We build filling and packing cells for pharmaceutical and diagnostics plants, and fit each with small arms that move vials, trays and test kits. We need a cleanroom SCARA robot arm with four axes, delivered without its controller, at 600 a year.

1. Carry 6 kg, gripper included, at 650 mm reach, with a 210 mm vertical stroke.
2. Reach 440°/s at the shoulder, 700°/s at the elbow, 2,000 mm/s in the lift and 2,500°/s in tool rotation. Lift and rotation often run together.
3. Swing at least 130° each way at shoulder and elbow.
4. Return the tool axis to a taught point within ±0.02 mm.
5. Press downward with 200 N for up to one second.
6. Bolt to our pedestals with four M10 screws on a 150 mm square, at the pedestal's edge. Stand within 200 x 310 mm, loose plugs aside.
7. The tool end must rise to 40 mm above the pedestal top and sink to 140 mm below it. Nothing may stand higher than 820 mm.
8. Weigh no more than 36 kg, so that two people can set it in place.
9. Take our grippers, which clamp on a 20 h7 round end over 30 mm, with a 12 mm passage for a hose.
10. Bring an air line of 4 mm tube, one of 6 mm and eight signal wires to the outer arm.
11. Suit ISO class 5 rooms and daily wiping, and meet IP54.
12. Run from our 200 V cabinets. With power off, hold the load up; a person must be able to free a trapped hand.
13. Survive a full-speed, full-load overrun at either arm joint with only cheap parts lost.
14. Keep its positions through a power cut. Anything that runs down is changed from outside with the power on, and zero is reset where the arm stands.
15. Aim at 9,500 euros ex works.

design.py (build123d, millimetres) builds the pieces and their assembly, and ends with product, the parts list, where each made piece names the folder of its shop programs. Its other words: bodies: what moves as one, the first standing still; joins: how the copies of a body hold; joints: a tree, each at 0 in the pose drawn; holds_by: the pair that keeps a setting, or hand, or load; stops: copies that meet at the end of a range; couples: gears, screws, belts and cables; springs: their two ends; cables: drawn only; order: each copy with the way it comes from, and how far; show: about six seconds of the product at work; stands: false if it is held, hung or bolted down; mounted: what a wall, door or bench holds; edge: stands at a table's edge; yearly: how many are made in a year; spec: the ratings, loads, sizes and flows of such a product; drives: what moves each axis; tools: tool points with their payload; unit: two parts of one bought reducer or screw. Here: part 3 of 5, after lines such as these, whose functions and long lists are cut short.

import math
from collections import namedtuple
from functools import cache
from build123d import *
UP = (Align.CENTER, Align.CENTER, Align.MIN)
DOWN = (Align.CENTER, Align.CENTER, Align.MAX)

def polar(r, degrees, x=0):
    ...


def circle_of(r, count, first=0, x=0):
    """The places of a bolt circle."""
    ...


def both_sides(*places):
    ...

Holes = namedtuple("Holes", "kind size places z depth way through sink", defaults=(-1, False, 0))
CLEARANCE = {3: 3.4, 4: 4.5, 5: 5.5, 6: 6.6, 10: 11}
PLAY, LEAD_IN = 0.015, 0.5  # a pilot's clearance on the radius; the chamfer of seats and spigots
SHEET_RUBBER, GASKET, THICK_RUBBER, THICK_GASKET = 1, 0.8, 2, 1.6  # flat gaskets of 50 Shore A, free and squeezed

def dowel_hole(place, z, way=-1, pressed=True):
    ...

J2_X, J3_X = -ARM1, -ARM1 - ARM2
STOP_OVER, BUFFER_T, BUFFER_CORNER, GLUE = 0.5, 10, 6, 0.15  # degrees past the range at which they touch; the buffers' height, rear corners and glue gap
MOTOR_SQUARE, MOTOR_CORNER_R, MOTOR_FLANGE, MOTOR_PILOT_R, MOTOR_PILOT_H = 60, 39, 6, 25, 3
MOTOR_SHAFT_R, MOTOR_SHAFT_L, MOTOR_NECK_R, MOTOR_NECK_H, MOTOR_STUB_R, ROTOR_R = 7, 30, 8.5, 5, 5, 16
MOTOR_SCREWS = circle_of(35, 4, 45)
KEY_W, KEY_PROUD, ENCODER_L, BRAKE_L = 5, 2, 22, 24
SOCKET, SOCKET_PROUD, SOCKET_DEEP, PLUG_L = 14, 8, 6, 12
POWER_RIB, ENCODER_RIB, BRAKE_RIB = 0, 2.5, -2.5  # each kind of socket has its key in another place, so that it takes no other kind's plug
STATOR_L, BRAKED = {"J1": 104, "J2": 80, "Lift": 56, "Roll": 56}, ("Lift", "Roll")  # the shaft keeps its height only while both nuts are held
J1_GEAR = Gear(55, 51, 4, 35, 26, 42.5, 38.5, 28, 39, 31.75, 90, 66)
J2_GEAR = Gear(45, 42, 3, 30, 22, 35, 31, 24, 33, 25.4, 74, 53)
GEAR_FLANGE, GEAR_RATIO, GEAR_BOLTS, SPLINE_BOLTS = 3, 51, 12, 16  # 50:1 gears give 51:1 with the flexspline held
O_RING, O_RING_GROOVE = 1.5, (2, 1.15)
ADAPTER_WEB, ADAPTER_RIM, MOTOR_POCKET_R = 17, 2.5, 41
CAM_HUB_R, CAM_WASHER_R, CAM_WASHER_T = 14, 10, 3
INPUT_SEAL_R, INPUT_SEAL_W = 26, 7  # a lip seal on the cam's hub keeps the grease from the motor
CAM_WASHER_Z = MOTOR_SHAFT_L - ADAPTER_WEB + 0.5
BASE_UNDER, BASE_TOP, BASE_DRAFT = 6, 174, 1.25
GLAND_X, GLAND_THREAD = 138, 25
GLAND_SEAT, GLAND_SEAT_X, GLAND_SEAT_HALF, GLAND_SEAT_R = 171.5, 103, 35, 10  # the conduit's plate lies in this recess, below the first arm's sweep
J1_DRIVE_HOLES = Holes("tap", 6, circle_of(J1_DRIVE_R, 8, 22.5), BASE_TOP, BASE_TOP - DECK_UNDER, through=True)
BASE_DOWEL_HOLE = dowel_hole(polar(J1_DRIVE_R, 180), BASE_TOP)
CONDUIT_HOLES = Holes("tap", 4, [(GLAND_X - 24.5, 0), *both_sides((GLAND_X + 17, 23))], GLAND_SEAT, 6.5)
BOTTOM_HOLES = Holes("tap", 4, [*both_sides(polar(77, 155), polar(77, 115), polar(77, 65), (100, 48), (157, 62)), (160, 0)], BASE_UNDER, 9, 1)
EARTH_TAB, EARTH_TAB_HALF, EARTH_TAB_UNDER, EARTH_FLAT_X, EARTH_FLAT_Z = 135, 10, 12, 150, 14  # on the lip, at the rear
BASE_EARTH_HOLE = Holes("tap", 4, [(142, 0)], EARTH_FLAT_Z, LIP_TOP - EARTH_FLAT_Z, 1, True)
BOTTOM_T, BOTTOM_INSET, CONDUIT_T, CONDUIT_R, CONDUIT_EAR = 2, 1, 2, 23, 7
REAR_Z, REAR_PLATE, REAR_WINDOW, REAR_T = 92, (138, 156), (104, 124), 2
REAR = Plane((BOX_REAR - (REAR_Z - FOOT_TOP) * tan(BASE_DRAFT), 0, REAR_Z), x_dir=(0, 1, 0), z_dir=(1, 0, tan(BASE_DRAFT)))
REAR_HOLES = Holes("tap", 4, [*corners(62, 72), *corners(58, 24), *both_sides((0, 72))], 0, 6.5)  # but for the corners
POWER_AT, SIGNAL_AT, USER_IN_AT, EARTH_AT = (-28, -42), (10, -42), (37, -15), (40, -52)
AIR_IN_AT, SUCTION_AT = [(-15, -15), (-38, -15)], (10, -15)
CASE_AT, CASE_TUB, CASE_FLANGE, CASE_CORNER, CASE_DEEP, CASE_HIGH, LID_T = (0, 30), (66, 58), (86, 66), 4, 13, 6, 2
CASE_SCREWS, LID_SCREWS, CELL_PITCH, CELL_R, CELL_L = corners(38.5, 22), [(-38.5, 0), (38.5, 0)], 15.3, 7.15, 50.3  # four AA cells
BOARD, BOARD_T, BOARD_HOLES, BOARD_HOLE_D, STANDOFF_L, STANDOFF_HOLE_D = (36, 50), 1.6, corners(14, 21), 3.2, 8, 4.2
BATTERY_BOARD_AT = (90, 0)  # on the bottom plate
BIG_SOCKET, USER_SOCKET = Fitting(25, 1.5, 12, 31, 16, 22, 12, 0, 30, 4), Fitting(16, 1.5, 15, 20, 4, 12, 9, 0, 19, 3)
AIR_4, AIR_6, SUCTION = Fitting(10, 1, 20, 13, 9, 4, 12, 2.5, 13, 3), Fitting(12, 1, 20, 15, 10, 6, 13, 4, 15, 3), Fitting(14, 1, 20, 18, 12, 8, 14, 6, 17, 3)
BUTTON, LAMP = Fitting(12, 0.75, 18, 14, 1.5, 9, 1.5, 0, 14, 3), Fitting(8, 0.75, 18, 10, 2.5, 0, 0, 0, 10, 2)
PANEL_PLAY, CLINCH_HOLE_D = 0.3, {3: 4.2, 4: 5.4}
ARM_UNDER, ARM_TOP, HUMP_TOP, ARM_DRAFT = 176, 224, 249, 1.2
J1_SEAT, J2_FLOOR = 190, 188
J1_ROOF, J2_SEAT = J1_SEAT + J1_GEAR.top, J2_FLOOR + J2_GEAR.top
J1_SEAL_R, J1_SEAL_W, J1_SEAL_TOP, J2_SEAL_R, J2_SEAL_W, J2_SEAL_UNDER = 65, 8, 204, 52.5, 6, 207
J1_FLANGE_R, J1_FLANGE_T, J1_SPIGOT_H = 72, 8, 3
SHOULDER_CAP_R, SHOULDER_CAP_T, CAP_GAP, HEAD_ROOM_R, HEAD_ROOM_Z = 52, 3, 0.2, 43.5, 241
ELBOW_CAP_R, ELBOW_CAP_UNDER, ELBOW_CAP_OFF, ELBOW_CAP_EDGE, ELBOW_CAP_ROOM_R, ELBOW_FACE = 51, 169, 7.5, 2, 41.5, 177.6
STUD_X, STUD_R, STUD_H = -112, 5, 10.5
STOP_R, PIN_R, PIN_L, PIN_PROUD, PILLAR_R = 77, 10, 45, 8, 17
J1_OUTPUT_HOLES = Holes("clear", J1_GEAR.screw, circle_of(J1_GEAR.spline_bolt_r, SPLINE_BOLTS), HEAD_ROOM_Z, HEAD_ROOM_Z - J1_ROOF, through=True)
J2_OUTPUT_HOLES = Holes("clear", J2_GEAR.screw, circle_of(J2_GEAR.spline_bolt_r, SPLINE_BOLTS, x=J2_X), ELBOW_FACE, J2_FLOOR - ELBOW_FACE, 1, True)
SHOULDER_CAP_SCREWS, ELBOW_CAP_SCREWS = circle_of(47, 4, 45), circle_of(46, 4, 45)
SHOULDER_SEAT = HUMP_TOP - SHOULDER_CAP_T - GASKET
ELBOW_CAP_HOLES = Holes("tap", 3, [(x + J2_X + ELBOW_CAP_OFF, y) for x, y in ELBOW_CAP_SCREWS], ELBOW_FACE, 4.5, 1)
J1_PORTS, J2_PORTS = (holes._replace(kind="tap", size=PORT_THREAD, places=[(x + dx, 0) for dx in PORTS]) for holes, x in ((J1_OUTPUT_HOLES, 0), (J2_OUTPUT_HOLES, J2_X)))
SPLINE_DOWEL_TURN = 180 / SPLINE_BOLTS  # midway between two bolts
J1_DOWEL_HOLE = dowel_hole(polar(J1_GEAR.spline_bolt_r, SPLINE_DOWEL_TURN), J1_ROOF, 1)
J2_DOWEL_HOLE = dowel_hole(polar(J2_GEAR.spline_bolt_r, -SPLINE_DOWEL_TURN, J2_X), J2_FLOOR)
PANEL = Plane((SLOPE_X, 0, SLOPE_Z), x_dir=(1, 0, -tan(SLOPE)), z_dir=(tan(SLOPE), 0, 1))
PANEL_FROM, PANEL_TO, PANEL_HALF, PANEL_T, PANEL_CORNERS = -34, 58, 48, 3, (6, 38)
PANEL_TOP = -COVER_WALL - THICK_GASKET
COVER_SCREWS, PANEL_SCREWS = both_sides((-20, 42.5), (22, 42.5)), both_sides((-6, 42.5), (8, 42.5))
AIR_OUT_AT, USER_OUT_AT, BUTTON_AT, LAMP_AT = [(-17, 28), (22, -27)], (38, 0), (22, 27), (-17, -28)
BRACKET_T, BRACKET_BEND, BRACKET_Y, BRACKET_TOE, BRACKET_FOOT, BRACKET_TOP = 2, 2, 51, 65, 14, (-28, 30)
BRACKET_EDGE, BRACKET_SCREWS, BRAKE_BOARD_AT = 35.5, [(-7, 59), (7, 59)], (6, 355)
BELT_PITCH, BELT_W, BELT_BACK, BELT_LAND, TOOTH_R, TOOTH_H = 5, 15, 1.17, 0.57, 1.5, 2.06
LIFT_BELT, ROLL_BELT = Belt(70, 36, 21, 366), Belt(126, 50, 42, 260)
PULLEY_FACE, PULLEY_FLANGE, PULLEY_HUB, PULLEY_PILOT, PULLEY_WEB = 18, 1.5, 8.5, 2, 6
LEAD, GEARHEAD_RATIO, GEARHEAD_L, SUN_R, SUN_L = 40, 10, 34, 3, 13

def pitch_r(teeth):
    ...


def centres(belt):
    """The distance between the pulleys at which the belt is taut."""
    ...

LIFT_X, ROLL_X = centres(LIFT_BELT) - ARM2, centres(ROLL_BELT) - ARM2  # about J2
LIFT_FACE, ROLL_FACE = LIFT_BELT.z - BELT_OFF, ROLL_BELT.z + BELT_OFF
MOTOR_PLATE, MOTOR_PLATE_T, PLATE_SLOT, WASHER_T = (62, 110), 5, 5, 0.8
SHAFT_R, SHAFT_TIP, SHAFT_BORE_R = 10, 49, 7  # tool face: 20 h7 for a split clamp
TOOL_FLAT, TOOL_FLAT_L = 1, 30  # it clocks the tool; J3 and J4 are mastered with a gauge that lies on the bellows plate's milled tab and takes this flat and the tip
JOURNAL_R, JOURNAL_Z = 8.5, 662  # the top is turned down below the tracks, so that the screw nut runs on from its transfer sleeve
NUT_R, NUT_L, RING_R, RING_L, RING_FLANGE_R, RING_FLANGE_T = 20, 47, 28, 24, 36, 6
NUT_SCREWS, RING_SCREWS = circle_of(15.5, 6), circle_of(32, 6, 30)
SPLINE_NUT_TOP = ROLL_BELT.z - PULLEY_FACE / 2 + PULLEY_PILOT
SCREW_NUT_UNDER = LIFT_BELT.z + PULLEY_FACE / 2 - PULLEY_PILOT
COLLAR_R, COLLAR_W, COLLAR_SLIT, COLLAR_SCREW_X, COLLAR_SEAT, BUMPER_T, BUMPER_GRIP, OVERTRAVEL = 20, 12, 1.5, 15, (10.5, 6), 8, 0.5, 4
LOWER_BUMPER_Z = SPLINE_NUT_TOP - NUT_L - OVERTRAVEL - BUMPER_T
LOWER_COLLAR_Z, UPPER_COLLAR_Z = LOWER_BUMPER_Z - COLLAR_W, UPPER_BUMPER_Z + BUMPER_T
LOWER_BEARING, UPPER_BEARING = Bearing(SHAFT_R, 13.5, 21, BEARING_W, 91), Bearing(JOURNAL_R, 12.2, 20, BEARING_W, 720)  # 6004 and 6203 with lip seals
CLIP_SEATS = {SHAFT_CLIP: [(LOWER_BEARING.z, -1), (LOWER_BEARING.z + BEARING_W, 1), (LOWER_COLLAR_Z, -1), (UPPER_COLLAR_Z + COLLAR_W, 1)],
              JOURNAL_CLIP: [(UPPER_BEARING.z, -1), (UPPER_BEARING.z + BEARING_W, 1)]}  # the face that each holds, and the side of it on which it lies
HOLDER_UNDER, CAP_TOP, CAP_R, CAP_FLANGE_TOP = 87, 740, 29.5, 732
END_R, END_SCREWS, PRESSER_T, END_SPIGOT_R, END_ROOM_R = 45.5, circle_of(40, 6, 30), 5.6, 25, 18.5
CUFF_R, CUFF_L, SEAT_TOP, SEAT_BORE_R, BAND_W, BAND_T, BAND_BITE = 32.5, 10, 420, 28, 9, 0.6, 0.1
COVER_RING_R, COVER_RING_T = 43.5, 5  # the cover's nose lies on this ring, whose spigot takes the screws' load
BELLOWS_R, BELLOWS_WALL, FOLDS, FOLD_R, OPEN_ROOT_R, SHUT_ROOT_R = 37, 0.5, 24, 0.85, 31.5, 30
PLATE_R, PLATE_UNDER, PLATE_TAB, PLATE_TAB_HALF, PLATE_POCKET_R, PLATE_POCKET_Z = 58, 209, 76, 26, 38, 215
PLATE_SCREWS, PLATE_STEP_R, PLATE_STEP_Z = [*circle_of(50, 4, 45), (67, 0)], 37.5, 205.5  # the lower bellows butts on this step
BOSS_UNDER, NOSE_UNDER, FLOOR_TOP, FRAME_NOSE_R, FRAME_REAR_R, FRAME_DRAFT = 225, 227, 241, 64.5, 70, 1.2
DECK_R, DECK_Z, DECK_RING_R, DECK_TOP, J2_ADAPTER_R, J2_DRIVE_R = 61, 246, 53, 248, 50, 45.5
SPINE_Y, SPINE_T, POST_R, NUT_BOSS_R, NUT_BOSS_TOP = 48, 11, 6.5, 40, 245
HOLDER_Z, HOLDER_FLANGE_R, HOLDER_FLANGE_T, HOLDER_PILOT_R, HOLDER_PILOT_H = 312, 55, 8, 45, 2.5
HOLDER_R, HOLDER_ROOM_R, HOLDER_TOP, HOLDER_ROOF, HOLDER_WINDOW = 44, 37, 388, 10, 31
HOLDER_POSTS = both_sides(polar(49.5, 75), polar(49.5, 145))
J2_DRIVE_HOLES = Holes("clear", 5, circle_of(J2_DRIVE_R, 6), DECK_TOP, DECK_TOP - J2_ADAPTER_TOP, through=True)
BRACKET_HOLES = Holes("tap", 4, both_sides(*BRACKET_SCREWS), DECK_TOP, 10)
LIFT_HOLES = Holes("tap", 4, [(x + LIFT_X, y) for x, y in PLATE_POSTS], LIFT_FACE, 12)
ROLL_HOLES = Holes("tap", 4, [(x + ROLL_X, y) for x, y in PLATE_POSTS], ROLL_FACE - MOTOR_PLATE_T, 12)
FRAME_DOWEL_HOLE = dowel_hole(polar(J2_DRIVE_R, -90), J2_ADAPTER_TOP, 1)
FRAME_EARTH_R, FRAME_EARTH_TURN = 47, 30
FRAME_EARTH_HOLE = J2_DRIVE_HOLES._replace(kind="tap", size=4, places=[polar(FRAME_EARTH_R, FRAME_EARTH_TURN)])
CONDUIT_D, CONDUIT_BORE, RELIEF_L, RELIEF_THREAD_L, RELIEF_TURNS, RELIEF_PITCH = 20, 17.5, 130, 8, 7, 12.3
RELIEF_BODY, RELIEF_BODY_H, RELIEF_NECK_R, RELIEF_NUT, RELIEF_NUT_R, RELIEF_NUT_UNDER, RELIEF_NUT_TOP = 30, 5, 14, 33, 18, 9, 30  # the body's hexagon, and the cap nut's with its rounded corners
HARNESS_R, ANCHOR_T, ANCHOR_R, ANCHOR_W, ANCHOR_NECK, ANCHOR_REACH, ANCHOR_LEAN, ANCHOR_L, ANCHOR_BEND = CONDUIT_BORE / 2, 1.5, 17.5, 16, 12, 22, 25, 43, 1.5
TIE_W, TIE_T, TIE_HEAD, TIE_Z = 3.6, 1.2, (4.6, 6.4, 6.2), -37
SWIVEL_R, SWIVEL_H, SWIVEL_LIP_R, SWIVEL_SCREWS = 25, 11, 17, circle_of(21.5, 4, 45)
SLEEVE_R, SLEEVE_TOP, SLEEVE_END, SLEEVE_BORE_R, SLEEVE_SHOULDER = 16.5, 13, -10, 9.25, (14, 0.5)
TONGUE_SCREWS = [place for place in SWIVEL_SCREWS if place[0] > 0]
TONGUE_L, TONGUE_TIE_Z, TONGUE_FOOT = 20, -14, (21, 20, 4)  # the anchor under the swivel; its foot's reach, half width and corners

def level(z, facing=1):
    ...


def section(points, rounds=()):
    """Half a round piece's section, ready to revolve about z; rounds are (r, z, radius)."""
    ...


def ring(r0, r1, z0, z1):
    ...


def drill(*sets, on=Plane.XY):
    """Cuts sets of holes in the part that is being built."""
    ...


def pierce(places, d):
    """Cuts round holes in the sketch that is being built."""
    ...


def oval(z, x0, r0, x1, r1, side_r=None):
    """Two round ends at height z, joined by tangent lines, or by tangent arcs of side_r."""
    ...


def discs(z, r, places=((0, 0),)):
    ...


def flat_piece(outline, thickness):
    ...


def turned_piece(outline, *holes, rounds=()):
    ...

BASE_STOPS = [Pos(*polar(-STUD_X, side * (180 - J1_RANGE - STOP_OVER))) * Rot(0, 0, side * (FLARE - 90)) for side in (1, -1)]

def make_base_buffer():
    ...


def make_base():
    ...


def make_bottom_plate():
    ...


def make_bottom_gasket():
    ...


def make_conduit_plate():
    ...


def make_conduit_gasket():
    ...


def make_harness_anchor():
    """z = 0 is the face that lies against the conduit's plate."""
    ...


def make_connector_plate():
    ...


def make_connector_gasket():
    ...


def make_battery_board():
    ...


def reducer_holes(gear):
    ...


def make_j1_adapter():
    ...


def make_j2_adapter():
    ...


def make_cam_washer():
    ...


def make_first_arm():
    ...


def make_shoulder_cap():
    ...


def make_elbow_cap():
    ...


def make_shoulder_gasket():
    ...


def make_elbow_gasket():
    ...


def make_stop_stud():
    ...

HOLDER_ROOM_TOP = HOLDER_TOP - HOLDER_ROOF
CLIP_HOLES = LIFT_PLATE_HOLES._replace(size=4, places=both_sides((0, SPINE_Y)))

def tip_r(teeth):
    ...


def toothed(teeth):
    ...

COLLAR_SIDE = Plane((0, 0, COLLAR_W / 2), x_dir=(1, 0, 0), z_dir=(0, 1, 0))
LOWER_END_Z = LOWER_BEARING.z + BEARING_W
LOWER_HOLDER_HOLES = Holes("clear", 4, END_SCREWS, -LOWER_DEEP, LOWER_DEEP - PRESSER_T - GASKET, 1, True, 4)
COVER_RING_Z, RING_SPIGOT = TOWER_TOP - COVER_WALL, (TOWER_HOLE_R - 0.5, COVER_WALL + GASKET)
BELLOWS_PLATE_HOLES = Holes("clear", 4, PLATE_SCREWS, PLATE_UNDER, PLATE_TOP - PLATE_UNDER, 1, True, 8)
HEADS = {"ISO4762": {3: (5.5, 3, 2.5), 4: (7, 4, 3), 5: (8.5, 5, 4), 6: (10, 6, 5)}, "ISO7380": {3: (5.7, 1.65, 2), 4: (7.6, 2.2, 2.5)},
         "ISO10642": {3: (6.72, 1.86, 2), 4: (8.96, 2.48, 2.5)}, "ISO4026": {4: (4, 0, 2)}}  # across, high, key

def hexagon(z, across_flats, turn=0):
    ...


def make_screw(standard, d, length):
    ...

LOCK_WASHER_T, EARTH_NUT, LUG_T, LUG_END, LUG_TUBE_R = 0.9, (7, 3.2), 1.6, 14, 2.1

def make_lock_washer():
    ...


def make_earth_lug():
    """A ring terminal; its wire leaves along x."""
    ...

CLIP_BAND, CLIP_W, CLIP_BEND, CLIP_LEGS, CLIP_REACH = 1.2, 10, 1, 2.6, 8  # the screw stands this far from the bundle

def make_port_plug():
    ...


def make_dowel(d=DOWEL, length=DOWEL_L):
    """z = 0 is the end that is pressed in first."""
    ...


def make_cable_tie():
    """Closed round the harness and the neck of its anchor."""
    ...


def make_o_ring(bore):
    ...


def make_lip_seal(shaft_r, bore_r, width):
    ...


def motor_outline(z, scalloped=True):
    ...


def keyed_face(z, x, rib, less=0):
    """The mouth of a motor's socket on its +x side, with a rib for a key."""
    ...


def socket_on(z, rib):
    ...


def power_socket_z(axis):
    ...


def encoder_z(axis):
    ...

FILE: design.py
@cache
def make_stator(length, geared=False):
    """Flange, wound stator and end shields with their bearings; z = 0 is the flange's face. A geared motor has its gear case in place of the flange."""
    with BuildPart() as stator:
        if not geared:
            extrude(motor_outline(0, scalloped=False), amount=-MOTOR_FLANGE)
        extrude(motor_outline(0), amount=-length)
        revolve(section(ring(0, MOTOR_PILOT_R, 0, MOTOR_PILOT_H)))
        socket_on(14 - length, POWER_RIB)
        revolve(section([(0, 5), (MOTOR_NECK_R + 0.03, 5), (MOTOR_NECK_R + 0.03, -12), (ROTOR_R + 0.5, -12), (ROTOR_R + 0.5, 10 - length), (MOTOR_STUB_R + 0.03, 10 - length),
                         (MOTOR_STUB_R + 0.03, -length), (0, -length)]), mode=Mode.SUBTRACT)
    return stator.part


def key_on(z0, z1, grow=0, mode=Mode.ADD):
    """The parallel key of a 14 mm shaft, or its keyway."""
    with Locations((0, 0, z0)):
        Box(MOTOR_SHAFT_R + KEY_PROUD + 10 * grow, KEY_W + grow, z1 - z0, align=(Align.MIN, Align.CENTER, Align.MIN), mode=mode)


def keyed_bore(z0, z1):
    extrude(discs(z0, MOTOR_SHAFT_R + 0.01), amount=z1 - z0, mode=Mode.SUBTRACT)
    key_on(z0, z1, 0.02, Mode.SUBTRACT)


SHAFT_END_HOLE = Holes("tap", 4, [(0, 0)], MOTOR_SHAFT_L, 11)


@cache
def make_rotor(length, tail, geared=False):
    """Keyed shaft, or the gear's sun; magnets; and the encoder's code disc."""
    end_r, end_z = (SUN_R, MOTOR_NECK_H + SUN_L) if geared else (MOTOR_SHAFT_R, MOTOR_SHAFT_L)
    with BuildPart() as rotor:
        revolve(section([(0, end_z), (end_r, end_z, LEAD_IN), (end_r, MOTOR_NECK_H), (MOTOR_NECK_R, MOTOR_NECK_H), (MOTOR_NECK_R, -12.05), (ROTOR_R, -12.05),
                         (ROTOR_R, 10.05 - length), (MOTOR_STUB_R, 10.05 - length), (MOTOR_STUB_R, tail - 6), (ROTOR_R + 2, tail - 6), (ROTOR_R + 2, tail - 7), (0, tail - 7)]))
        if not geared:
            key_on(MOTOR_NECK_H + 2, MOTOR_SHAFT_L - 2)
            drill(SHAFT_END_HOLE)
    return rotor.part


def make_encoder():
    with BuildPart() as encoder:
        revolve(section([(ROTOR_R + 8, 0), (ROTOR_R + 8, -10), (0, -10), (0, -ENCODER_L), (MOTOR_SQUARE / 2 - 1, -ENCODER_L, 2), (MOTOR_SQUARE / 2 - 1, 0)]))
        socket_on(-ENCODER_L / 2, ENCODER_RIB)
    return encoder.part


def make_brake():
    with BuildPart() as brake:
        extrude(motor_outline(0), amount=-BRAKE_L)
        extrude(discs(0, MOTOR_STUB_R + 0.1), amount=-BRAKE_L, mode=Mode.SUBTRACT)
        socket_on(-BRAKE_L / 2, BRAKE_RIB)
    return brake.part


def make_plug(rib):
    """x = 0 is the socket's mouth."""
    with BuildPart() as plug:
        Box(PLUG_L, SOCKET, SOCKET, align=(Align.MIN, Align.CENTER, Align.CENTER))
        chamfer(plug.edges().group_by(Axis.X)[-1], 2)
        extrude(keyed_face(0, 0, rib, -0.05), amount=1 - SOCKET_DEEP)
    return plug.part


def gear_bolts(gear, z, depth):
    return Holes("clear", gear.screw, circle_of(gear.bolt_r, GEAR_BOLTS, 15), z, depth, through=True)


def spline_bolts(gear, kind):
    return Holes(kind, gear.screw, circle_of(gear.spline_bolt_r, SPLINE_BOLTS), *((gear.spline_z, 14) if kind == "tap" else (gear.top, gear.top - gear.spline_z, -1, True)))


def o_ring_groove(bore, z0, z1):
    r = (bore + O_RING) / 2
    revolve(section(ring(r - O_RING_GROOVE[0] / 2, r + O_RING_GROOVE[0] / 2, z0, z1)), mode=Mode.SUBTRACT)


def make_flexspline(gear):
    rim, inner = gear.spline_r - 1, gear.pitch_r - 0.7
    with BuildPart() as hat:
        revolve(section([(rim, 0), (gear.r, 0, 0.3), (gear.r, GEAR_FLANGE), (gear.pitch_r - 0.05, GEAR_FLANGE), (gear.pitch_r - 0.05, gear.top - 1.5),
                         (inner, gear.top - 1.5), (inner, GEAR_FLANGE - 0.7), (rim, GEAR_FLANGE - 0.7)]))
        o_ring_groove(gear.seat_ring, 0, O_RING_GROOVE[1])
        drill(gear_bolts(gear, GEAR_FLANGE, GEAR_FLANGE))
    return hat.part


def roller_track(gear, gap):
    """The face between the two rings of the crossed roller bearing; the rollers are drawn as a ridge."""
    r, mid = gear.spline_r + gap, (GEAR_FLANGE + gear.spline_z) / 2
    return [(r, mid - 3), (r + 3, mid), (r, mid + 3)]


def make_outer_ring(gear):
    r = gear.spline_r + 0.05
    return turned_piece([(r, GEAR_FLANGE), *roller_track(gear, 0.05), (r, gear.ring_top), (gear.r, gear.ring_top, LEAD_IN), (gear.r, GEAR_FLANGE)], gear_bolts(gear, gear.ring_top, gear.ring_top))


def make_inner_ring(gear):
    bore, under = gear.pitch_r + 1, GEAR_FLANGE + 2
    return turned_piece([(bore, under), (gear.spline_r, under), *roller_track(gear, 0), (gear.spline_r, gear.spline_z), (bore, gear.spline_z)], spline_bolts(gear, "tap"))


def make_circular_spline(gear):
    with BuildPart() as spline:
        revolve(section([(gear.pitch_r, gear.spline_z), (gear.spline_r, gear.spline_z), (gear.spline_r, gear.top, 0.3), (gear.pitch_r, gear.top)]))
        o_ring_groove(gear.spline_ring, gear.top - O_RING_GROOVE[1], gear.top)
        drill(spline_bolts(gear, "clear"), dowel_hole(polar(gear.spline_bolt_r, SPLINE_DOWEL_TURN), gear.top, pressed=False))
    return spline.part


def make_wave_generator(gear):
    """The oval cam and its ball bearing are drawn round"""
    hub, cam, top = MOTOR_NECK_H - ADAPTER_WEB, gear.pitch_r - 0.75, gear.top - 2
    with BuildPart() as generator:
        revolve(section([(0, hub), (CAM_HUB_R, hub, LEAD_IN), (CAM_HUB_R, gear.spline_z), (cam, gear.spline_z, LEAD_IN), (cam, top, LEAD_IN), (CAM_WASHER_R + 0.3, top), (CAM_WASHER_R + 0.3, CAM_WASHER_Z), (0, CAM_WASHER_Z)]))
        keyed_bore(hub, CAM_WASHER_Z)
    return generator.part


GEARHEAD_FRONT, CARRIER_Z = Holes("tap", 5, MOTOR_SCREWS, 0, 10), MOTOR_NECK_H + 0.5 - GEARHEAD_L


def make_gearhead_case():
    with BuildPart() as case:
        with BuildSketch():
            Rectangle(MOTOR_SQUARE, MOTOR_SQUARE)
            Circle(MOTOR_CORNER_R + 1, mode=Mode.INTERSECT)
        extrude(amount=-GEARHEAD_L)
        revolve(section(ring(0, MOTOR_PILOT_R, 0, MOTOR_PILOT_H)))
        revolve(section([(0, 5), (MOTOR_NECK_R + 0.03, 5), (MOTOR_NECK_R + 0.03, -10), (22, -10), (22, 4 - GEARHEAD_L),
                         (MOTOR_PILOT_R + PLAY, 4 - GEARHEAD_L), (MOTOR_PILOT_R + PLAY, -GEARHEAD_L), (0, -GEARHEAD_L)]), mode=Mode.SUBTRACT)
        drill(GEARHEAD_FRONT)
    return case.part


def make_gearhead_output():
    """The carrier with its planets, drawn as a cup round the sun."""
    with BuildPart() as carrier:
        revolve(section([(0, MOTOR_SHAFT_L), (MOTOR_SHAFT_R, MOTOR_SHAFT_L, LEAD_IN), (MOTOR_SHAFT_R, MOTOR_NECK_H), (MOTOR_NECK_R, MOTOR_NECK_H), (MOTOR_NECK_R, -10.05), (21.5, -10.05), (21.5, CARRIER_Z),
                         (SUN_R + 0.05, CARRIER_Z), (SUN_R + 0.05, CARRIER_Z + SUN_L), (0, CARRIER_Z + SUN_L)]))
        key_on(MOTOR_NECK_H + 2, MOTOR_SHAFT_L - 2)
    return carrier.part


SET_SCREW_L = 5
SET_SCREW_SEATS = [Rot(0, 0, turn) * Pos(start + SET_SCREW_L, 0, PULLEY_HUB / 2) * Rot(0, 90, 0) for turn, start in ((0, MOTOR_SHAFT_R + KEY_PROUD), (90, MOTOR_SHAFT_R))]
PULLEY_HUB_R = 14.5


def make_motor_pulley(teeth):
    """Flanged, keyed, with two set screws; z = 0 is the hub's end."""
    z0, z1, flange = PULLEY_HUB + PULLEY_FLANGE, PULLEY_HUB + PULLEY_FLANGE + PULLEY_FACE, tip_r(teeth) + 2.5
    with BuildPart() as pulley:
        revolve(section([(0, 0), (PULLEY_HUB_R, 0, LEAD_IN), (PULLEY_HUB_R, PULLEY_HUB), (flange, PULLEY_HUB), (flange, z0), (0, z0)]))
        extrude(level(z0) * toothed(teeth), amount=PULLEY_FACE, dir=(0, 0, 1))
        extrude(discs(z1, flange), amount=PULLEY_FLANGE)
        keyed_bore(0, z1 + PULLEY_FLANGE)
        with Locations(*SET_SCREW_SEATS):
            Cylinder(2, 2 * SET_SCREW_L + 8, mode=Mode.SUBTRACT)
    return pulley.part

def belt_lean(belt):
    return math.asin((pitch_r(belt.nut_teeth) - pitch_r(belt.motor_teeth)) / centres(belt))


def belt_point(belt, s, h):
    """The point s along the loop, clockwise from where it leaves the nut's pulley, and h outside the pitch line."""
    r1, r2, span, lean = pitch_r(belt.nut_teeth), pitch_r(belt.motor_teeth), centres(belt), belt_lean(belt)
    run, wrap = span * math.cos(lean), r2 * (math.pi - 2 * lean)
    if s < run:
        return (r1 + h) * math.sin(lean) + s * math.cos(lean), (r1 + h) * math.cos(lean) - s * math.sin(lean)
    if s < run + wrap:
        return polar(r2 + h, 90 - math.degrees(lean + (s - run) / r2), span)
    if (s := s - run - wrap) < run:
        return span + (r2 + h) * math.sin(lean) - s * math.cos(lean), -(r2 + h) * math.cos(lean) - s * math.sin(lean)
    return polar(r1 + h, math.degrees(lean - (s - run) / r1) - 90)


def belt_phase(belt):
    """Where the first tooth lies, so that one points along +x from the motor, into the groove over its key."""
    return (centres(belt) * math.cos(belt_lean(belt)) + pitch_r(belt.motor_teeth) * (math.pi / 2 - belt_lean(belt))) % BELT_PITCH


def make_belt(belt):
    """The fillets at the roots of the teeth are left off"""
    tooth = [(-TOOTH_R, 0), (-TOOTH_R, TOOTH_H - TOOTH_R), (0, TOOTH_H), (TOOTH_R, TOOTH_H - TOOTH_R), (TOOTH_R, 0)]
    teeth = [[belt_point(belt, (belt_phase(belt) + k * BELT_PITCH + u) % (belt.teeth * BELT_PITCH), -BELT_LAND - h) for u, h in tooth] for k in range(belt.teeth)]
    with BuildPart() as loop:
        with BuildSketch():
            add(oval(0, 0, pitch_r(belt.nut_teeth) + BELT_BACK, centres(belt), pitch_r(belt.motor_teeth) + BELT_BACK))
            with BuildLine():
                for this, after in zip(teeth, teeth[1:] + teeth[:1]):
                    ThreePointArc(*this[1:4])
                    Polyline(*this[3:], *after[:2])
            make_face(mode=Mode.SUBTRACT)
        extrude(amount=BELT_W / 2, both=True, dir=(0, 0, 1))
    return loop.part


SPLINE_TRACKS, TRACK_R = circle_of(SHAFT_R + 0.4, 3, 90), 1.6
TRACKS_FROM = LOWER_BUMPER_Z  # they run on under the bumper, past all of its squeeze


def make_shaft():
    """Hollow and hardened, with three straight tracks and a helical one that run out at the journal, its ends and grooves machined to order."""
    with BuildPart() as turn:
        with BuildLine():
            path = Helix(LEAD, LEAD, SHAFT_R + 0.7)
        with BuildSketch(Plane(path @ 0, z_dir=path % 0)):
            Circle(TRACK_R)
        sweep(is_frenet=True)
    with BuildPart() as shaft:
        revolve(section([(SHAFT_BORE_R, SHAFT_TIP), (SHAFT_R, SHAFT_TIP, LEAD_IN), (SHAFT_R, JOURNAL_Z, LEAD_IN), (JOURNAL_R, JOURNAL_Z), (JOURNAL_R, CAP_TOP, LEAD_IN), (SHAFT_BORE_R, CAP_TOP)]))
        for clip, seats in CLIP_SEATS.items():
            for z, side in seats:
                revolve(section(ring(clip.groove_r, SHAFT_R + 1, z, z + side * clip.groove_w)), mode=Mode.SUBTRACT)
        with Locations((TOOL_FLAT - SHAFT_R, 0, SHAFT_TIP)):
            Box(SHAFT_R, 2 * SHAFT_R, TOOL_FLAT_L, align=(Align.MAX, Align.CENTER, Align.MIN), mode=Mode.SUBTRACT)
        extrude(discs(TRACKS_FROM, TRACK_R, SPLINE_TRACKS), amount=JOURNAL_Z - TRACKS_FROM, mode=Mode.SUBTRACT)
        for z in range(round(SCREW_NUT_UNDER) - 4 * LEAD, JOURNAL_Z, LEAD):
            add(Pos(0, 0, z) * Rot(0, 0, 30) * turn.part, mode=Mode.SUBTRACT)
    return shaft.part


def ball_rows(r, z):
    """The two ball rows of a nut's support bearing, drawn as ridges."""
    return [p for mid in (z + 6, z + RING_L - 6) for p in ((r, mid - 2), (r + 2, mid), (r, mid + 2))]


NUT_END_HOLES = Holes("tap", 4, NUT_SCREWS, 0, 8, 1)
SCREW_RING_Z, SPLINE_RING_Z = HOLDER_ROOM_TOP - SCREW_NUT_UNDER, SPLINE_NUT_TOP - NUT_BOSS_TOP  # from the nut's pulley end
SCREW_FLANGE_Z, SPLINE_FLANGE_Z = HOLDER_TOP - SCREW_NUT_UNDER, SPLINE_NUT_TOP - NOSE_UNDER


def make_nut(ring_z, splined):
    """z = 0 is the end that takes the pulley."""
    with BuildPart() as nut:
        revolve(section([(SHAFT_R + 0.03, 0, LEAD_IN), (NUT_R, 0, 0.3), *ball_rows(NUT_R, ring_z), (NUT_R, NUT_L, LEAD_IN), (SHAFT_R + 0.03, NUT_L, LEAD_IN)]))
        if splined:  # the rows of balls that run in the straight tracks
            extrude(discs(2, TRACK_R - 0.03, [(x, -y) for x, y in SPLINE_TRACKS]), amount=NUT_L - 4)
        drill(NUT_END_HOLES)
    return nut.part


def make_nut_ring(ring_z, flange_z):
    r, top, flange_top = NUT_R + 0.05, ring_z + RING_L, flange_z + RING_FLANGE_T
    outside = [(RING_R, flange_top), (RING_FLANGE_R, flange_top, LEAD_IN), (RING_FLANGE_R, flange_z), (RING_R, flange_z), (RING_R, ring_z, LEAD_IN)]
    return turned_piece([(r, ring_z), *ball_rows(r, ring_z), (r, top), *([(RING_R, top)] if top > flange_top else []), *outside], Holes("clear", 4, RING_SCREWS, flange_top, RING_FLANGE_T, through=True))


def bearing_track(r, w):
    return [(r, w / 3), (r + w / 6, w / 2), (r, 2 * w / 3)]


def make_bearing_inner(bearing):
    r, w = bearing.split_r, bearing.w
    return turned_piece([(bearing.bore_r, 0, 0.3), (r, 0), *bearing_track(r, w), (r, w), (bearing.bore_r, w, 0.3)])


def make_bearing_outer(bearing):
    r, w = bearing.split_r + 0.05, bearing.w
    return turned_piece([(bearing.r, 0, 0.3), (r, 0), *bearing_track(r, w), (r, w), (bearing.r, w, 0.3)])


def make_circlip(kind):
    eyes = both_sides((-kind.groove_r - 1.8, 3))
    with BuildSketch() as clip:
        with Locations((0.5, 0)):
            Circle(kind.groove_r + 2.1)
        with Locations(*eyes):
            Circle(2)
        Circle(kind.groove_r, mode=Mode.SUBTRACT)
        Rectangle(20, 1.6, align=(Align.MAX, Align.CENTER), mode=Mode.SUBTRACT)
        pierce(eyes, 2)
    return flat_piece(clip.sketch, kind.t)


def make_band():
    r = CUFF_R + BELLOWS_WALL - BAND_BITE
    with BuildSketch() as band:
        Circle(r + BAND_T)
        with Locations((0, r)):
            RectangleRounded(9, 5, 1)  # its ear
        Circle(r, mode=Mode.SUBTRACT)
    return flat_piece(band.sketch, BAND_W)


POST_L, POST_STUD = COVER_RING_Z - COVER_RING_T - HOLDER_TOP, 8


def make_cover_post():
    with BuildPart() as post:
        extrude(hexagon(0, 7, 30), amount=POST_L)
        extrude(discs(0, 2), amount=-POST_STUD)
        drill(Holes("tap", 4, [(0, 0)], POST_L, 10))
    return post.part


STANDOFF_BORE = 4


def make_clinch_standoff():
    """Blind, so that it closes its hole; the hexagon head that sinks flush into the sheet is left off"""
    floor = STANDOFF_L - STANDOFF_BORE
    return turned_piece([(0, 0), (STANDOFF_HOLE_D / 2, 0), (STANDOFF_HOLE_D / 2, STANDOFF_L), (1.5, STANDOFF_L), (1.5, floor), (0, floor)])


def make_clinch_nut(d):
    (r, high), shank_r = {3: (3.15, 1.5), 4: (3.95, 2)}[d], CLINCH_HOLE_D[d] / 2
    return turned_piece([(d / 2, -0.9), (shank_r, -0.9), (shank_r, 0), (r, 0), (r, high), (d / 2, high)])


RELIEF_SPIRAL_TO = RELIEF_L - 13


def make_strain_relief():
    """Gland body, cap nut and spiral; z = 0 is the shoulder."""
    bore, dome_r = CONDUIT_D / 2 + 0.1, RELIEF_NUT / 2 - 0.2
    with BuildPart() as spiral:
        with BuildLine():
            path = Helix(RELIEF_PITCH, RELIEF_TURNS * RELIEF_PITCH + 6, 13.8, center=(0, 0, RELIEF_NUT_TOP - 2), cone_angle=-1.5)
        with BuildSketch(Plane(path @ 0, x_dir=(1, 0, 0), z_dir=(0, 1, 0))):
            RectangleRounded(5.5, 8, 2.4)
        sweep(is_frenet=True)
    with BuildPart() as relief:
        revolve(section([(0, -RELIEF_THREAD_L), (GLAND_THREAD / 2, -RELIEF_THREAD_L, 1), (GLAND_THREAD / 2, 0), (RELIEF_NECK_R, 0), (RELIEF_NECK_R, RELIEF_NUT_UNDER), (dome_r, RELIEF_NUT_UNDER),
                         (dome_r, RELIEF_NUT_TOP, 2), (12.6, RELIEF_NUT_TOP), (11.4, RELIEF_SPIRAL_TO), (14.4, RELIEF_SPIRAL_TO, 1), (13.6, RELIEF_L, 1), (0, RELIEF_L)]))
        extrude(hexagon(0, RELIEF_BODY), amount=RELIEF_BODY_H)
        extrude(hexagon(RELIEF_NUT_UNDER, RELIEF_NUT) & discs(RELIEF_NUT_UNDER, RELIEF_NUT_R), amount=RELIEF_NUT_TOP - RELIEF_NUT_UNDER - 4)
        add(spiral.part)
        extrude(discs(-RELIEF_THREAD_L, bore), amount=RELIEF_L + RELIEF_THREAD_L, mode=Mode.SUBTRACT)
    return relief.part


@cache
def make_fitting(kind):
    """A socket, air coupling, button or lamp for a round hole; z = 0 is the panel's face."""
    with BuildPart() as fitting:
        revolve(section([(0, -kind.length), (kind.thread / 2, -kind.length, LEAD_IN), (kind.thread / 2, 0), (kind.collar / 2, 0), (kind.collar / 2, kind.high, LEAD_IN), (0, kind.high)]))
        if kind.mouth:
            extrude(discs(kind.high, kind.mouth / 2), amount=-kind.deep, mode=Mode.SUBTRACT)
        if kind.bore:  # a tube is pushed into each end
            extrude(discs(kind.high, kind.bore / 2), amount=-kind.high - kind.length, mode=Mode.SUBTRACT)
            extrude(discs(-kind.length, kind.mouth / 2), amount=kind.deep, mode=Mode.SUBTRACT)
        if kind is USER_SOCKET:  # its insert
            extrude(discs(kind.high - kind.deep, 4.2), amount=kind.deep)
        if kind is BIG_SOCKET:  # the key, and eight of the contact pins
            extrude(discs(kind.high - kind.deep, kind.mouth / 24, circle_of(0.28 * kind.mouth, 8)), amount=0.7 * kind.deep)
            extrude(discs(kind.high - kind.deep, 0.8, [(0, kind.mouth / 2)]), amount=kind.deep)
        if kind is BUTTON:
            extrude(discs(0, kind.mouth / 2 - 0.2), amount=kind.high + 0.3)
    return fitting.part


@cache
def make_hexagon_nut(thread, across_flats, thick):
    with BuildPart() as nut:
        extrude(hexagon(0, across_flats), amount=thick)
        extrude(discs(0, thread / 2), amount=thick, mode=Mode.SUBTRACT)
    return nut.part


CELL_Z, CELL_GRIP, CONTACT_L, CELL_COLUMNS = CELL_R + 2.25 - CASE_DEEP, 0.35, 2, [(k - 1.5) * CELL_PITCH for k in range(4)]
LID_HOLES = Holes("tap", 3, LID_SCREWS, CASE_HIGH, CASE_HIGH, through=True)


def make_battery_case():
    """A flanged tub with four troughs, whose lips snap over the cells; z = 0 is the panel's face. The conical contact springs are drawn solid, as fitted"""
    with BuildPart() as case:
        for size, high in ((CASE_TUB, -CASE_DEEP), (CASE_FLANGE, CASE_HIGH)):
            with BuildSketch():
                RectangleRounded(*size, CASE_CORNER)
            extrude(amount=high)
        with Locations(*[(x, 0, CELL_Z) for x in CELL_COLUMNS]):
            Cylinder(CELL_R + 0.25, CELL_L + 2 * CONTACT_L, rotation=(90, 0, 0), mode=Mode.SUBTRACT)
            Box(2 * (CELL_R - CELL_GRIP), CELL_L + 2 * CONTACT_L, CASE_DEEP, align=UP, mode=Mode.SUBTRACT)
        with Locations(*[Pos(x, side * CELL_L / 2, CELL_Z) * Rot(90 * side, 0, 0) for x in CELL_COLUMNS for side in (1, -1)]):
            Cone(4, 2, CONTACT_L, align=DOWN)
        with Locations((0, 0, CELL_Z)):  # room for a finger
            Box(3 * CELL_PITCH, CELL_L - 10, CASE_DEEP, align=UP, mode=Mode.SUBTRACT)
        drill(Holes("clear", 3, CASE_SCREWS, CASE_HIGH, CASE_HIGH, through=True, sink="cone"), LID_HOLES)
    return case.part


def make_battery_lid():
    with BuildSketch() as outline:
        RectangleRounded(*CASE_FLANGE, CASE_CORNER)
        pierce(LID_SCREWS, CLEARANCE[3])
    return flat_piece(outline.sketch, LID_T)


def make_cell():
    return turned_piece([(0, 0), (CELL_R, 0, 0.4), (CELL_R, CELL_L - 1.2, 0.4), (2.55, CELL_L - 1.2), (2.55, CELL_L), (0, CELL_L)])


# ======== Where things stand

FLIP = Rot(180, 0, 0)
AT_J2, AT_J3 = Pos(J2_X, 0, 0), Pos(J3_X, 0, 0)
J1_DRIVE, J2_DRIVE = Pos(0, 0, J1_SEAT), Pos(J2_X, 0, J2_SEAT) * FLIP
GEARHEAD = Pos(J2_X + ROLL_X, 0, ROLL_FACE) * FLIP
MOTOR_AT = {"J1": J1_DRIVE * Pos(0, 0, -ADAPTER_WEB), "J2": J2_DRIVE * Pos(0, 0, -ADAPTER_WEB), "Lift": Pos(J2_X + LIFT_X, 0, LIFT_FACE), "Roll": GEARHEAD * Pos(0, 0, -GEARHEAD_L)}
LIFT_PULLEY, ROLL_PULLEY = MOTOR_AT["Lift"] * Pos(0, 0, MOTOR_NECK_H), GEARHEAD * Pos(0, 0, MOTOR_NECK_H)
SCREW_NUT, SPLINE_NUT = Pos(J3_X, 0, SCREW_NUT_UNDER), Pos(J3_X, 0, SPLINE_NUT_TOP) * FLIP
TOP_END, LOWER_END = Pos(J3_X, 0, UPPER_BEARING.z) * FLIP, Pos(J3_X, 0, LOWER_END_Z)
COLLARS = [Pos(J3_X, 0, z) for z in (LOWER_COLLAR_Z, UPPER_COLLAR_Z)]
ON_REAR, ON_PANEL = REAR.location * Pos(0, 0, GASKET + REAR_T), AT_J2 * PANEL.location * Pos(0, 0, PANEL_TOP)
SWIVEL = ON_PANEL * Pos(0, 0, -PANEL_T)
ON_BRACKET = AT_J2 * Plane((BRAKE_BOARD_AT[0], BRACKET_Y, BRAKE_BOARD_AT[1]), x_dir=(1, 0, 0), z_dir=(0, -1, 0)).location
BOARD_BACKS = [Pos(*BATTERY_BOARD_AT, BASE_UNDER - GASKET - BOTTOM_T) * Rot(0, 0, 90), ON_BRACKET]
BATTERY_CASE = ON_REAR * Pos(*CASE_AT)
EARTH_POINTS = [ON_REAR * Pos(*EARTH_AT, -REAR_T) * Rot(0, 0, 90) * FLIP, Pos(*BASE_EARTH_HOLE.places[0], EARTH_FLAT_Z) * Rot(0, 0, 180) * FLIP,
                AT_J2 * Pos(*FRAME_EARTH_HOLE.places[0], DECK_TOP) * Rot(0, 0, FRAME_EARTH_TURN)]  # bare metal on the connector plate, the base and the frame
CLIPS = [AT_J2 * Pos(ROLL_X, y, ROLL_FACE) * Rot(0, 0, math.copysign(90, y)) for _, y in CLIP_HOLES.places]  # they keep the lift motor's leads off the roll belt
CLIP_BUNDLES = (8, 5)
BASE_RELIEF = Pos(GLAND_X, 0, GLAND_SEAT + GASKET + CONDUIT_T) * Rot(0, 0, 90)
ARM_RELIEF, BASE_ANCHOR, ARM_ANCHOR = SWIVEL * Pos(0, 0, SLEEVE_TOP), BASE_RELIEF * Pos(0, 0, -CONDUIT_T), SWIVEL * Pos(0, 0, -SWIVEL_H)
DOWELS = [at * Pos(*hole.places[0], hole.z + hole.way * hole.depth) * Rot(180 * (hole.way > 0), 0, 0)
          for at, hole in ((Pos(), BASE_DOWEL_HOLE), (Pos(), J1_DOWEL_HOLE), (Pos(), J2_DOWEL_HOLE), (AT_J2, FRAME_DOWEL_HOLE))]
SQUEEZE, THICK_SQUEEZE = Pos(0, 0, (GASKET - SHEET_RUBBER) / 2), Pos(0, 0, (THICK_GASKET - THICK_RUBBER) / 2)
SOCKET_MOUTHS = {axis: at * Pos(MOTOR_SQUARE / 2 + SOCKET_PROUD, 0, 0) for axis, at in MOTOR_AT.items()}
POWER_PLUGS = {axis: at * Pos(0, 0, power_socket_z(axis)) for axis, at in SOCKET_MOUTHS.items()}
ENCODER_PLUGS = {axis: at * Pos(0, 0, encoder_z(axis) - ENCODER_L / 2) for axis, at in SOCKET_MOUTHS.items()}
BRAKE_PLUGS = {axis: SOCKET_MOUTHS[axis] * Pos(0, 0, -STATOR_L[axis] - BRAKE_L / 2) for axis in BRAKED}


def row(frame, places, z, way=-1):
    """Screws at these places with their heads at z, driven along way."""
    return [frame * Pos(x, y, z) * Rot(180 * (way > 0), 0, 0) for x, y in places]


def pulley_turn(belt):
    """The turn of a nut's pulley that puts a groove under the belt's first tooth."""
    return Rot(0, 0, 90 - math.degrees(belt_lean(belt) + belt_phase(belt) / pitch_r(belt.nut_teeth)))


SCREW_NUT_TURNED, SPLINE_NUT_TURNED = AT_J3 * pulley_turn(LIFT_BELT) * AT_J3.inverse() * SCREW_NUT, AT_J3 * pulley_turn(ROLL_BELT) * AT_J3.inverse() * SPLINE_NUT
SHAFT_AT = AT_J3 * pulley_turn(ROLL_BELT)
PLATE_TOPS = [(LIFT_HOLES.places, LIFT_FACE + MOTOR_PLATE_T), (ROLL_HOLES.places, ROLL_FACE)]
CAP, BUTTON_HEAD, FLAT_HEAD, GRUB = HEADS
# Screws that turn or ride on an arm and the stop stud are set with medium threadlocker; outside screws, the port plugs and the cams' keyways with sealant
SCREWS = {
    "Bottom screw": (BUTTON_HEAD, 4, 10, row(Pos(), BOTTOM_HOLES.places, BASE_UNDER - GASKET - BOTTOM_T, 1)),
    "Conduit screw": (CAP, 4, 8, row(Pos(), CONDUIT_HOLES.places, GLAND_SEAT + GASKET + CONDUIT_T)),
    "Connector plate screw": (CAP, 4, 8, row(ON_REAR, REAR_HOLES.places, 0)),
    "Earth screw": (BUTTON_HEAD, 4, 10, [*row(ON_REAR, [EARTH_AT], WASHER_T), *[at * Pos(0, 0, LUG_T + LOCK_WASHER_T) for at in EARTH_POINTS[1:]]]),
    "Battery case screw": (FLAT_HEAD, 3, 10, row(BATTERY_CASE, CASE_SCREWS, CASE_HIGH)),
    "Battery lid screw": (BUTTON_HEAD, 3, 6, row(BATTERY_CASE, LID_SCREWS, CASE_HIGH + LID_T)),
    "Battery board screw": (BUTTON_HEAD, 3, 5, row(BOARD_BACKS[0], BOARD_HOLES, STANDOFF_L + BOARD_T)),
    "J1 drive screw": (CAP, 6, 20, row(Pos(), J1_DRIVE_HOLES.places, BASE_TOP + J1_FLANGE_T)),
    "J1 motor screw": (CAP, 5, 16, row(MOTOR_AT["J1"], MOTOR_SCREWS, -MOTOR_FLANGE, 1)),
    "J1 reducer screw": (CAP, J1_GEAR.screw, J1_GEAR.length, row(J1_DRIVE, reducer_holes(J1_GEAR).places, J1_GEAR.ring_top)),
    "J1 output screw": (CAP, J1_GEAR.screw, J1_GEAR.length, row(Pos(), J1_OUTPUT_HOLES.places, HEAD_ROOM_Z)),
    "Cam screw": (CAP, 4, 12, [drive * Pos(0, 0, CAM_WASHER_Z + CAM_WASHER_T) for drive in (J1_DRIVE, J2_DRIVE)]),
    "Shoulder cap screw": (FLAT_HEAD, 3, 8, row(Pos(), SHOULDER_CAP_SCREWS, HUMP_TOP)),
    "Elbow cap screw": (FLAT_HEAD, 3, 12, row(Pos(), ELBOW_CAP_HOLES.places, ELBOW_CAP_UNDER, 1)),
    "J2 output screw": (CAP, J2_GEAR.screw, J2_GEAR.length, row(Pos(), J2_OUTPUT_HOLES.places, ELBOW_FACE, 1)),
    "J2 reducer screw": (CAP, J2_GEAR.screw, J2_GEAR.length, row(J2_DRIVE, reducer_holes(J2_GEAR).places, J2_GEAR.ring_top)),
    "J2 motor screw": (CAP, 5, 16, row(MOTOR_AT["J2"], MOTOR_SCREWS, -MOTOR_FLANGE, 1)),
    "J2 drive screw": (CAP, 5, 20, row(AT_J2, J2_DRIVE_HOLES.places, DECK_TOP)),
    "Spline nut screw": (CAP, 4, 16, row(AT_J3, RING_SCREWS, NOSE_UNDER - RING_FLANGE_T, 1)),
    "Screw nut screw": (CAP, 4, 16, row(AT_J3, RING_SCREWS, HOLDER_TOP + RING_FLANGE_T)),
    "Spline pulley screw": (CAP, 4, 12, row(SPLINE_NUT_TURNED, NUT_SCREWS, -PULLEY_WEB, 1)),
    "Screw pulley screw": (CAP, 4, 12, row(SCREW_NUT_TURNED, NUT_SCREWS, -PULLEY_WEB, 1)),
    "Nut holder screw": (CAP, 5, 20, row(AT_J3, HOLDER_POSTS, HOLDER_Z + HOLDER_FLANGE_T)),
    "Motor plate screw": (CAP, 4, 16, [at for places, z in PLATE_TOPS for at in row(AT_J2, places, z + WASHER_T)]),
    "Lift motor screw": (CAP, 5, 12, row(MOTOR_AT["Lift"], MOTOR_SCREWS, -MOTOR_FLANGE, 1)),
    "Gearhead screw": (CAP, 5, 12, row(GEARHEAD, MOTOR_SCREWS, MOTOR_PLATE_T)),
    "Clip screw": (CAP, 4, 8, [at * Pos(0, 0, CLIP_LEGS + WASHER_T) for at in CLIPS]),
    "Set screw": (GRUB, 4, SET_SCREW_L, [pulley * seat for pulley in (LIFT_PULLEY, ROLL_PULLEY) for seat in SET_SCREW_SEATS]),
    "Collar screw": (CAP, 5, 16, [collar * COLLAR_SIDE.location * Pos(COLLAR_SCREW_X, 0, COLLAR_SEAT[1]) for collar in COLLARS]),
    "Bellows plate screw": (CAP, 4, 16, row(AT_J3, PLATE_SCREWS, PLATE_UNDER + BELLOWS_PLATE_HOLES.sink, 1)),
    "Seat screw": (BUTTON_HEAD, 4, 20, row(AT_J3, END_SCREWS, SEAT_TOP)),
    "Top cap screw": (BUTTON_HEAD, 4, 12, row(AT_J3, END_SCREWS, CAP_FLANGE_TOP)),
    "Lower holder screw": (CAP, 4, 12, row(AT_J3, END_SCREWS, HOLDER_UNDER + LOWER_HOLDER_HOLES.sink, 1)),
    "Bracket screw": (CAP, 4, 10, row(AT_J2, BRACKET_HOLES.places, DECK_TOP + BRACKET_T)),
    "Brake board screw": (BUTTON_HEAD, 3, 5, row(BOARD_BACKS[1], BOARD_HOLES, STANDOFF_L + BOARD_T)),
    "Panel screw": (FLAT_HEAD, 3, 8, row(ON_PANEL, PANEL_SCREWS, 0)),
    "Swivel screw": (FLAT_HEAD, 3, 8, row(ON_PANEL, SWIVEL_SCREWS, 0)),
    "Anchor screw": (CAP, 3, 6, row(ARM_ANCHOR, TONGUE_SCREWS, -ANCHOR_T, 1)),
    "Cover screw": (BUTTON_HEAD, 4, 16, row(AT_J2 * PANEL.location, COVER_SCREWS, WASHER_T)),
}
# These carry a joint's torque by friction and lie in sealed rooms. They are steel of class 12.9, tightened to 2 N m (M3), 4 (M4) and 7 (M5); all other screws are stainless
HIGH_TENSILE = ("J1 reducer screw", "J1 output screw", "J2 reducer screw", "J2 output screw", "J2 drive screw", "Spline pulley screw")
WASHERS = [*[at for places, z in PLATE_TOPS for at in row(AT_J2, places, z)], ON_REAR * Pos(*EARTH_AT), *[at * Pos(0, 0, CLIP_LEGS) for at in CLIPS],
           *row(AT_J2 * PANEL.location, COVER_SCREWS, 0)]
WHITE, CAST, BAR, STAINLESS, SHEET, RUBBER = "#f1f1ee paint", "aluminium A356", "aluminium 6061-T6", "stainless steel 304", "steel DC01", "rubber NBR"
PANEL_PARTS = {  # kind, what it is sold as, material, finish, grams, and each place with the thickness of its plate
    "Power socket": (BIG_SOCKET, "circular panel socket M25, 19 poles, 250 V 16 A, keyed, crimp insert that unclips, with sealing ring", "brass", "nickel", 70, [(ON_REAR * Pos(*POWER_AT), REAR_T)]),
    "Signal socket": (BIG_SOCKET, "circular panel socket M25, 26 poles, 60 V 3 A, keyed, crimp insert that unclips, with sealing ring", "brass", "nickel", 70, [(ON_REAR * Pos(*SIGNAL_AT), REAR_T)]),
    "User socket": (USER_SOCKET, "circular panel socket, 8 poles, 30 V 2 A, A-coded, M16 mounting thread with sealing ring", "brass", "nickel", 20, [(ON_REAR * Pos(*USER_IN_AT), REAR_T), (ON_PANEL * Pos(*USER_OUT_AT), PANEL_T)]),
    "Air coupling 4": (AIR_4, "bulkhead push-in fitting, 4 mm tube, with sealing ring", "brass", "nickel", 14, [(ON_REAR * Pos(*AIR_IN_AT[0]), REAR_T), (ON_PANEL * Pos(*AIR_OUT_AT[0]), PANEL_T)]),
    "Air coupling 6": (AIR_6, "bulkhead push-in fitting, 6 mm tube, with sealing ring", "brass", "nickel", 20, [(ON_REAR * Pos(*AIR_IN_AT[1]), REAR_T), (ON_PANEL * Pos(*AIR_OUT_AT[1]), PANEL_T)]),
    "Suction port": (SUCTION, "bulkhead push-in fitting, 8 mm tube, with sealing ring", "brass", "nickel", 30, [(ON_REAR * Pos(*SUCTION_AT), REAR_T)]),
    "Brake button": (BUTTON, "sealed momentary push button 12 mm, 24 V 2 A", STAINLESS, "stainless steel", 10, [(ON_PANEL * Pos(*BUTTON_AT), PANEL_T)]),
    "Lamp": (LAMP, "sealed LED signal lamp 8 mm, 24 V 0.3 W", "PC", "amber plastic", 2, [(ON_PANEL * Pos(*LAMP_AT), PANEL_T)]),
}
NUTTED = [(f"{name}-{k + 1}", kind, at * Pos(0, 0, -thick)) for name, (kind, *_, places) in PANEL_PARTS.items() for k, (at, thick) in enumerate(places)]
NUTTED += [("Strain relief-1", BIG_SOCKET, BASE_ANCHOR * Pos(0, 0, -ANCHOR_T))]


def screws(name):
    *size, places = SCREWS[name]
    return [at * make_screw(*size) for at in places]


def fittings(name):
    return [at * make_fitting(PANEL_PARTS[name][0]) for at, _ in PANEL_PARTS[name][-1]]


def panel_nuts(kind):
    return [at * FLIP * make_hexagon_nut(kind.thread, kind.nut, kind.nut_t) for _, other, at in NUTTED if other is kind]


def copies(piece, *places):
    return [at * piece for at in places]


def rotor_of(axis):
    return make_rotor(STATOR_L[axis], encoder_z(axis), geared=axis == "Roll")


def circlips(kind):
    return copies(make_circlip(kind), *[Pos(J3_X, 0, z - kind.t * (side < 0)) for z, side in CLIP_SEATS[kind]])


if __name__ == "__main__":
    assembly = Compound(children=[
        Pos() * make_base(),  # Base-1

        *copies(make_base_buffer(), *[Pos(0, 0, BASE_TOP - BUFFER_T) * at for at in BASE_STOPS]),  # Base buffer
        Pos(0, 0, BASE_UNDER - GASKET) * SQUEEZE * make_bottom_gasket(),  # Bottom gasket-1
        Pos(0, 0, BASE_UNDER - GASKET - BOTTOM_T) * make_bottom_plate(),  # Bottom plate-1
        Pos(0, 0, GLAND_SEAT) * SQUEEZE * make_conduit_gasket(),  # Conduit gasket-1
        Pos(0, 0, GLAND_SEAT + GASKET) * make_conduit_plate(),  # Conduit plate-1
        *copies(make_strain_relief(), BASE_RELIEF, ARM_RELIEF),  # Strain relief
        BASE_ANCHOR * make_harness_anchor(),  # Harness anchor-1
        *copies(make_cable_tie(), BASE_ANCHOR * Pos(0, 0, TIE_Z), ARM_ANCHOR * Pos(0, 0, TONGUE_TIE_Z)),  # Cable tie
        REAR.location * SQUEEZE * make_connector_gasket(),  # Connector gasket-1
        REAR.location * Pos(0, 0, GASKET) * make_connector_plate(),  # Connector plate-1
        BATTERY_CASE * make_battery_case(),  # Battery case-1
        BATTERY_CASE * Pos(0, 0, CASE_HIGH) * make_battery_lid(),  # Battery lid-1
        *copies(make_clinch_nut(3), *row(BATTERY_CASE, CASE_SCREWS, -REAR_T, 1)),  # Case nut
        *copies(make_cell(), *[BATTERY_CASE * Pos(x, 0, CELL_Z) * Rot(90 * (-1) ** k, 0, 0) * Pos(0, 0, -CELL_L / 2) for k, x in enumerate(CELL_COLUMNS)]),  # Cell
        *copies(make_clinch_standoff(), *[back * Pos(x, y) for back in BOARD_BACKS for x, y in BOARD_HOLES]),  # Standoff
        BOARD_BACKS[0] * Pos(0, 0, STANDOFF_L) * make_battery_board(),  # Battery board-1
        *copies(make_earth_lug(), *EARTH_POINTS),  # Earth lug
        *copies(make_lock_washer(), *[at * Pos(0, 0, LUG_T) for at in EARTH_POINTS]),  # Lock washer
        EARTH_POINTS[0] * Pos(0, 0, LUG_T + LOCK_WASHER_T) * make_hexagon_nut(4, *EARTH_NUT),  # Earth nut-1
        J1_DRIVE * make_j1_adapter(),  # J1 adapter-1
        MOTOR_AT["J1"] * make_stator(STATOR_L["J1"]),  # J1 stator-1
        MOTOR_AT["J1"] * rotor_of("J1"),  # J1 rotor-1
        MOTOR_AT["J1"] * Pos(0, 0, encoder_z("J1")) * make_encoder(),  # J1 encoder-1
        J1_DRIVE * make_wave_generator(J1_GEAR),  # J1 wave generator-1
        J1_DRIVE * make_flexspline(J1_GEAR),  # J1 flexspline-1
        J1_DRIVE * make_outer_ring(J1_GEAR),  # J1 bearing outer ring-1
        J1_DRIVE * make_inner_ring(J1_GEAR),  # J1 bearing inner ring-1
        J1_DRIVE * make_circular_spline(J1_GEAR),  # J1 circular spline-1
        J1_DRIVE * Pos(0, 0, O_RING_GROOVE[1] / 2) * make_o_ring(J1_GEAR.seat_ring),  # J1 seat O-ring-1
        J1_DRIVE * Pos(0, 0, J1_GEAR.top - O_RING_GROOVE[1] / 2) * make_o_ring(J1_GEAR.spline_ring),  # J1 output O-ring-1
        *copies(make_cam_washer(), *[drive * Pos(0, 0, CAM_WASHER_Z) for drive in (J1_DRIVE, J2_DRIVE)]),  # Cam washer
        *copies(make_lip_seal(CAM_HUB_R, INPUT_SEAL_R, INPUT_SEAL_W), *[drive * Pos(0, 0, -INPUT_SEAL_W) for drive in (J1_DRIVE, J2_DRIVE)]),  # Input seal
        *copies(make_dowel(), *DOWELS),  # Dowel
        Pos() * make_first_arm(),  # First arm-1
        Pos(0, 0, J1_SEAL_TOP - J1_SEAL_W) * make_lip_seal(J1_GEAR.r, J1_SEAL_R, J1_SEAL_W),  # J1 lip seal-1
        Pos(J2_X, 0, J2_SEAL_UNDER + J2_SEAL_W) * FLIP * make_lip_seal(J2_GEAR.r, J2_SEAL_R, J2_SEAL_W),  # J2 lip seal-1
        *copies(make_port_plug(), *[at for ports in (J1_PORTS, J2_PORTS) for at in row(Pos(), ports.places, ports.z, ports.way)]),  # Port plug
        Pos(0, 0, SHOULDER_SEAT) * SQUEEZE * make_shoulder_gasket(),  # Shoulder gasket-1
        Pos(J2_X + ELBOW_CAP_OFF, 0, ELBOW_FACE - GASKET) * SQUEEZE * make_elbow_gasket(),  # Elbow gasket-1
        Pos(0, 0, HUMP_TOP - SHOULDER_CAP_T) * make_shoulder_cap(),  # Shoulder cap-1
        Pos(J2_X + ELBOW_CAP_OFF, 0, ELBOW_CAP_UNDER) * make_elbow_cap(),  # Elbow cap-1
        Pos(STUD_X, 0, ARM_UNDER) * make_stop_stud(),  # Stop stud-1
        Pos(J2_X + STOP_R, 0, ARM_TOP + PIN_PROUD - PIN_L) * make_dowel(2 * PIN_R, PIN_L),  # Stop pin-1
        J2_DRIVE * make_j2_adapter(),  # J2 adapter-1
        MOTOR_AT["J2"] * make_stator(STATOR_L["J2"]),  # J2 stator-1
        MOTOR_AT["J2"] * rotor_of("J2"),  # J2 rotor-1
        MOTOR_AT["J2"] * Pos(0, 0, encoder_z("J2")) * make_encoder(),  # J2 encoder-1
        J2_DRIVE * make_wave_generator(J2_GEAR),  # J2 wave generator-1
        J2_DRIVE * make_flexspline(J2_GEAR),  # J2 flexspline-1
        J2_DRIVE * make_outer_ring(J2_GEAR),  # J2 bearing outer ring-1
        J2_DRIVE * make_inner_ring(J2_GEAR),  # J2 bearing inner ring-1
        J2_DRIVE * make_circular_spline(J2_GEAR),  # J2 circular spline-1
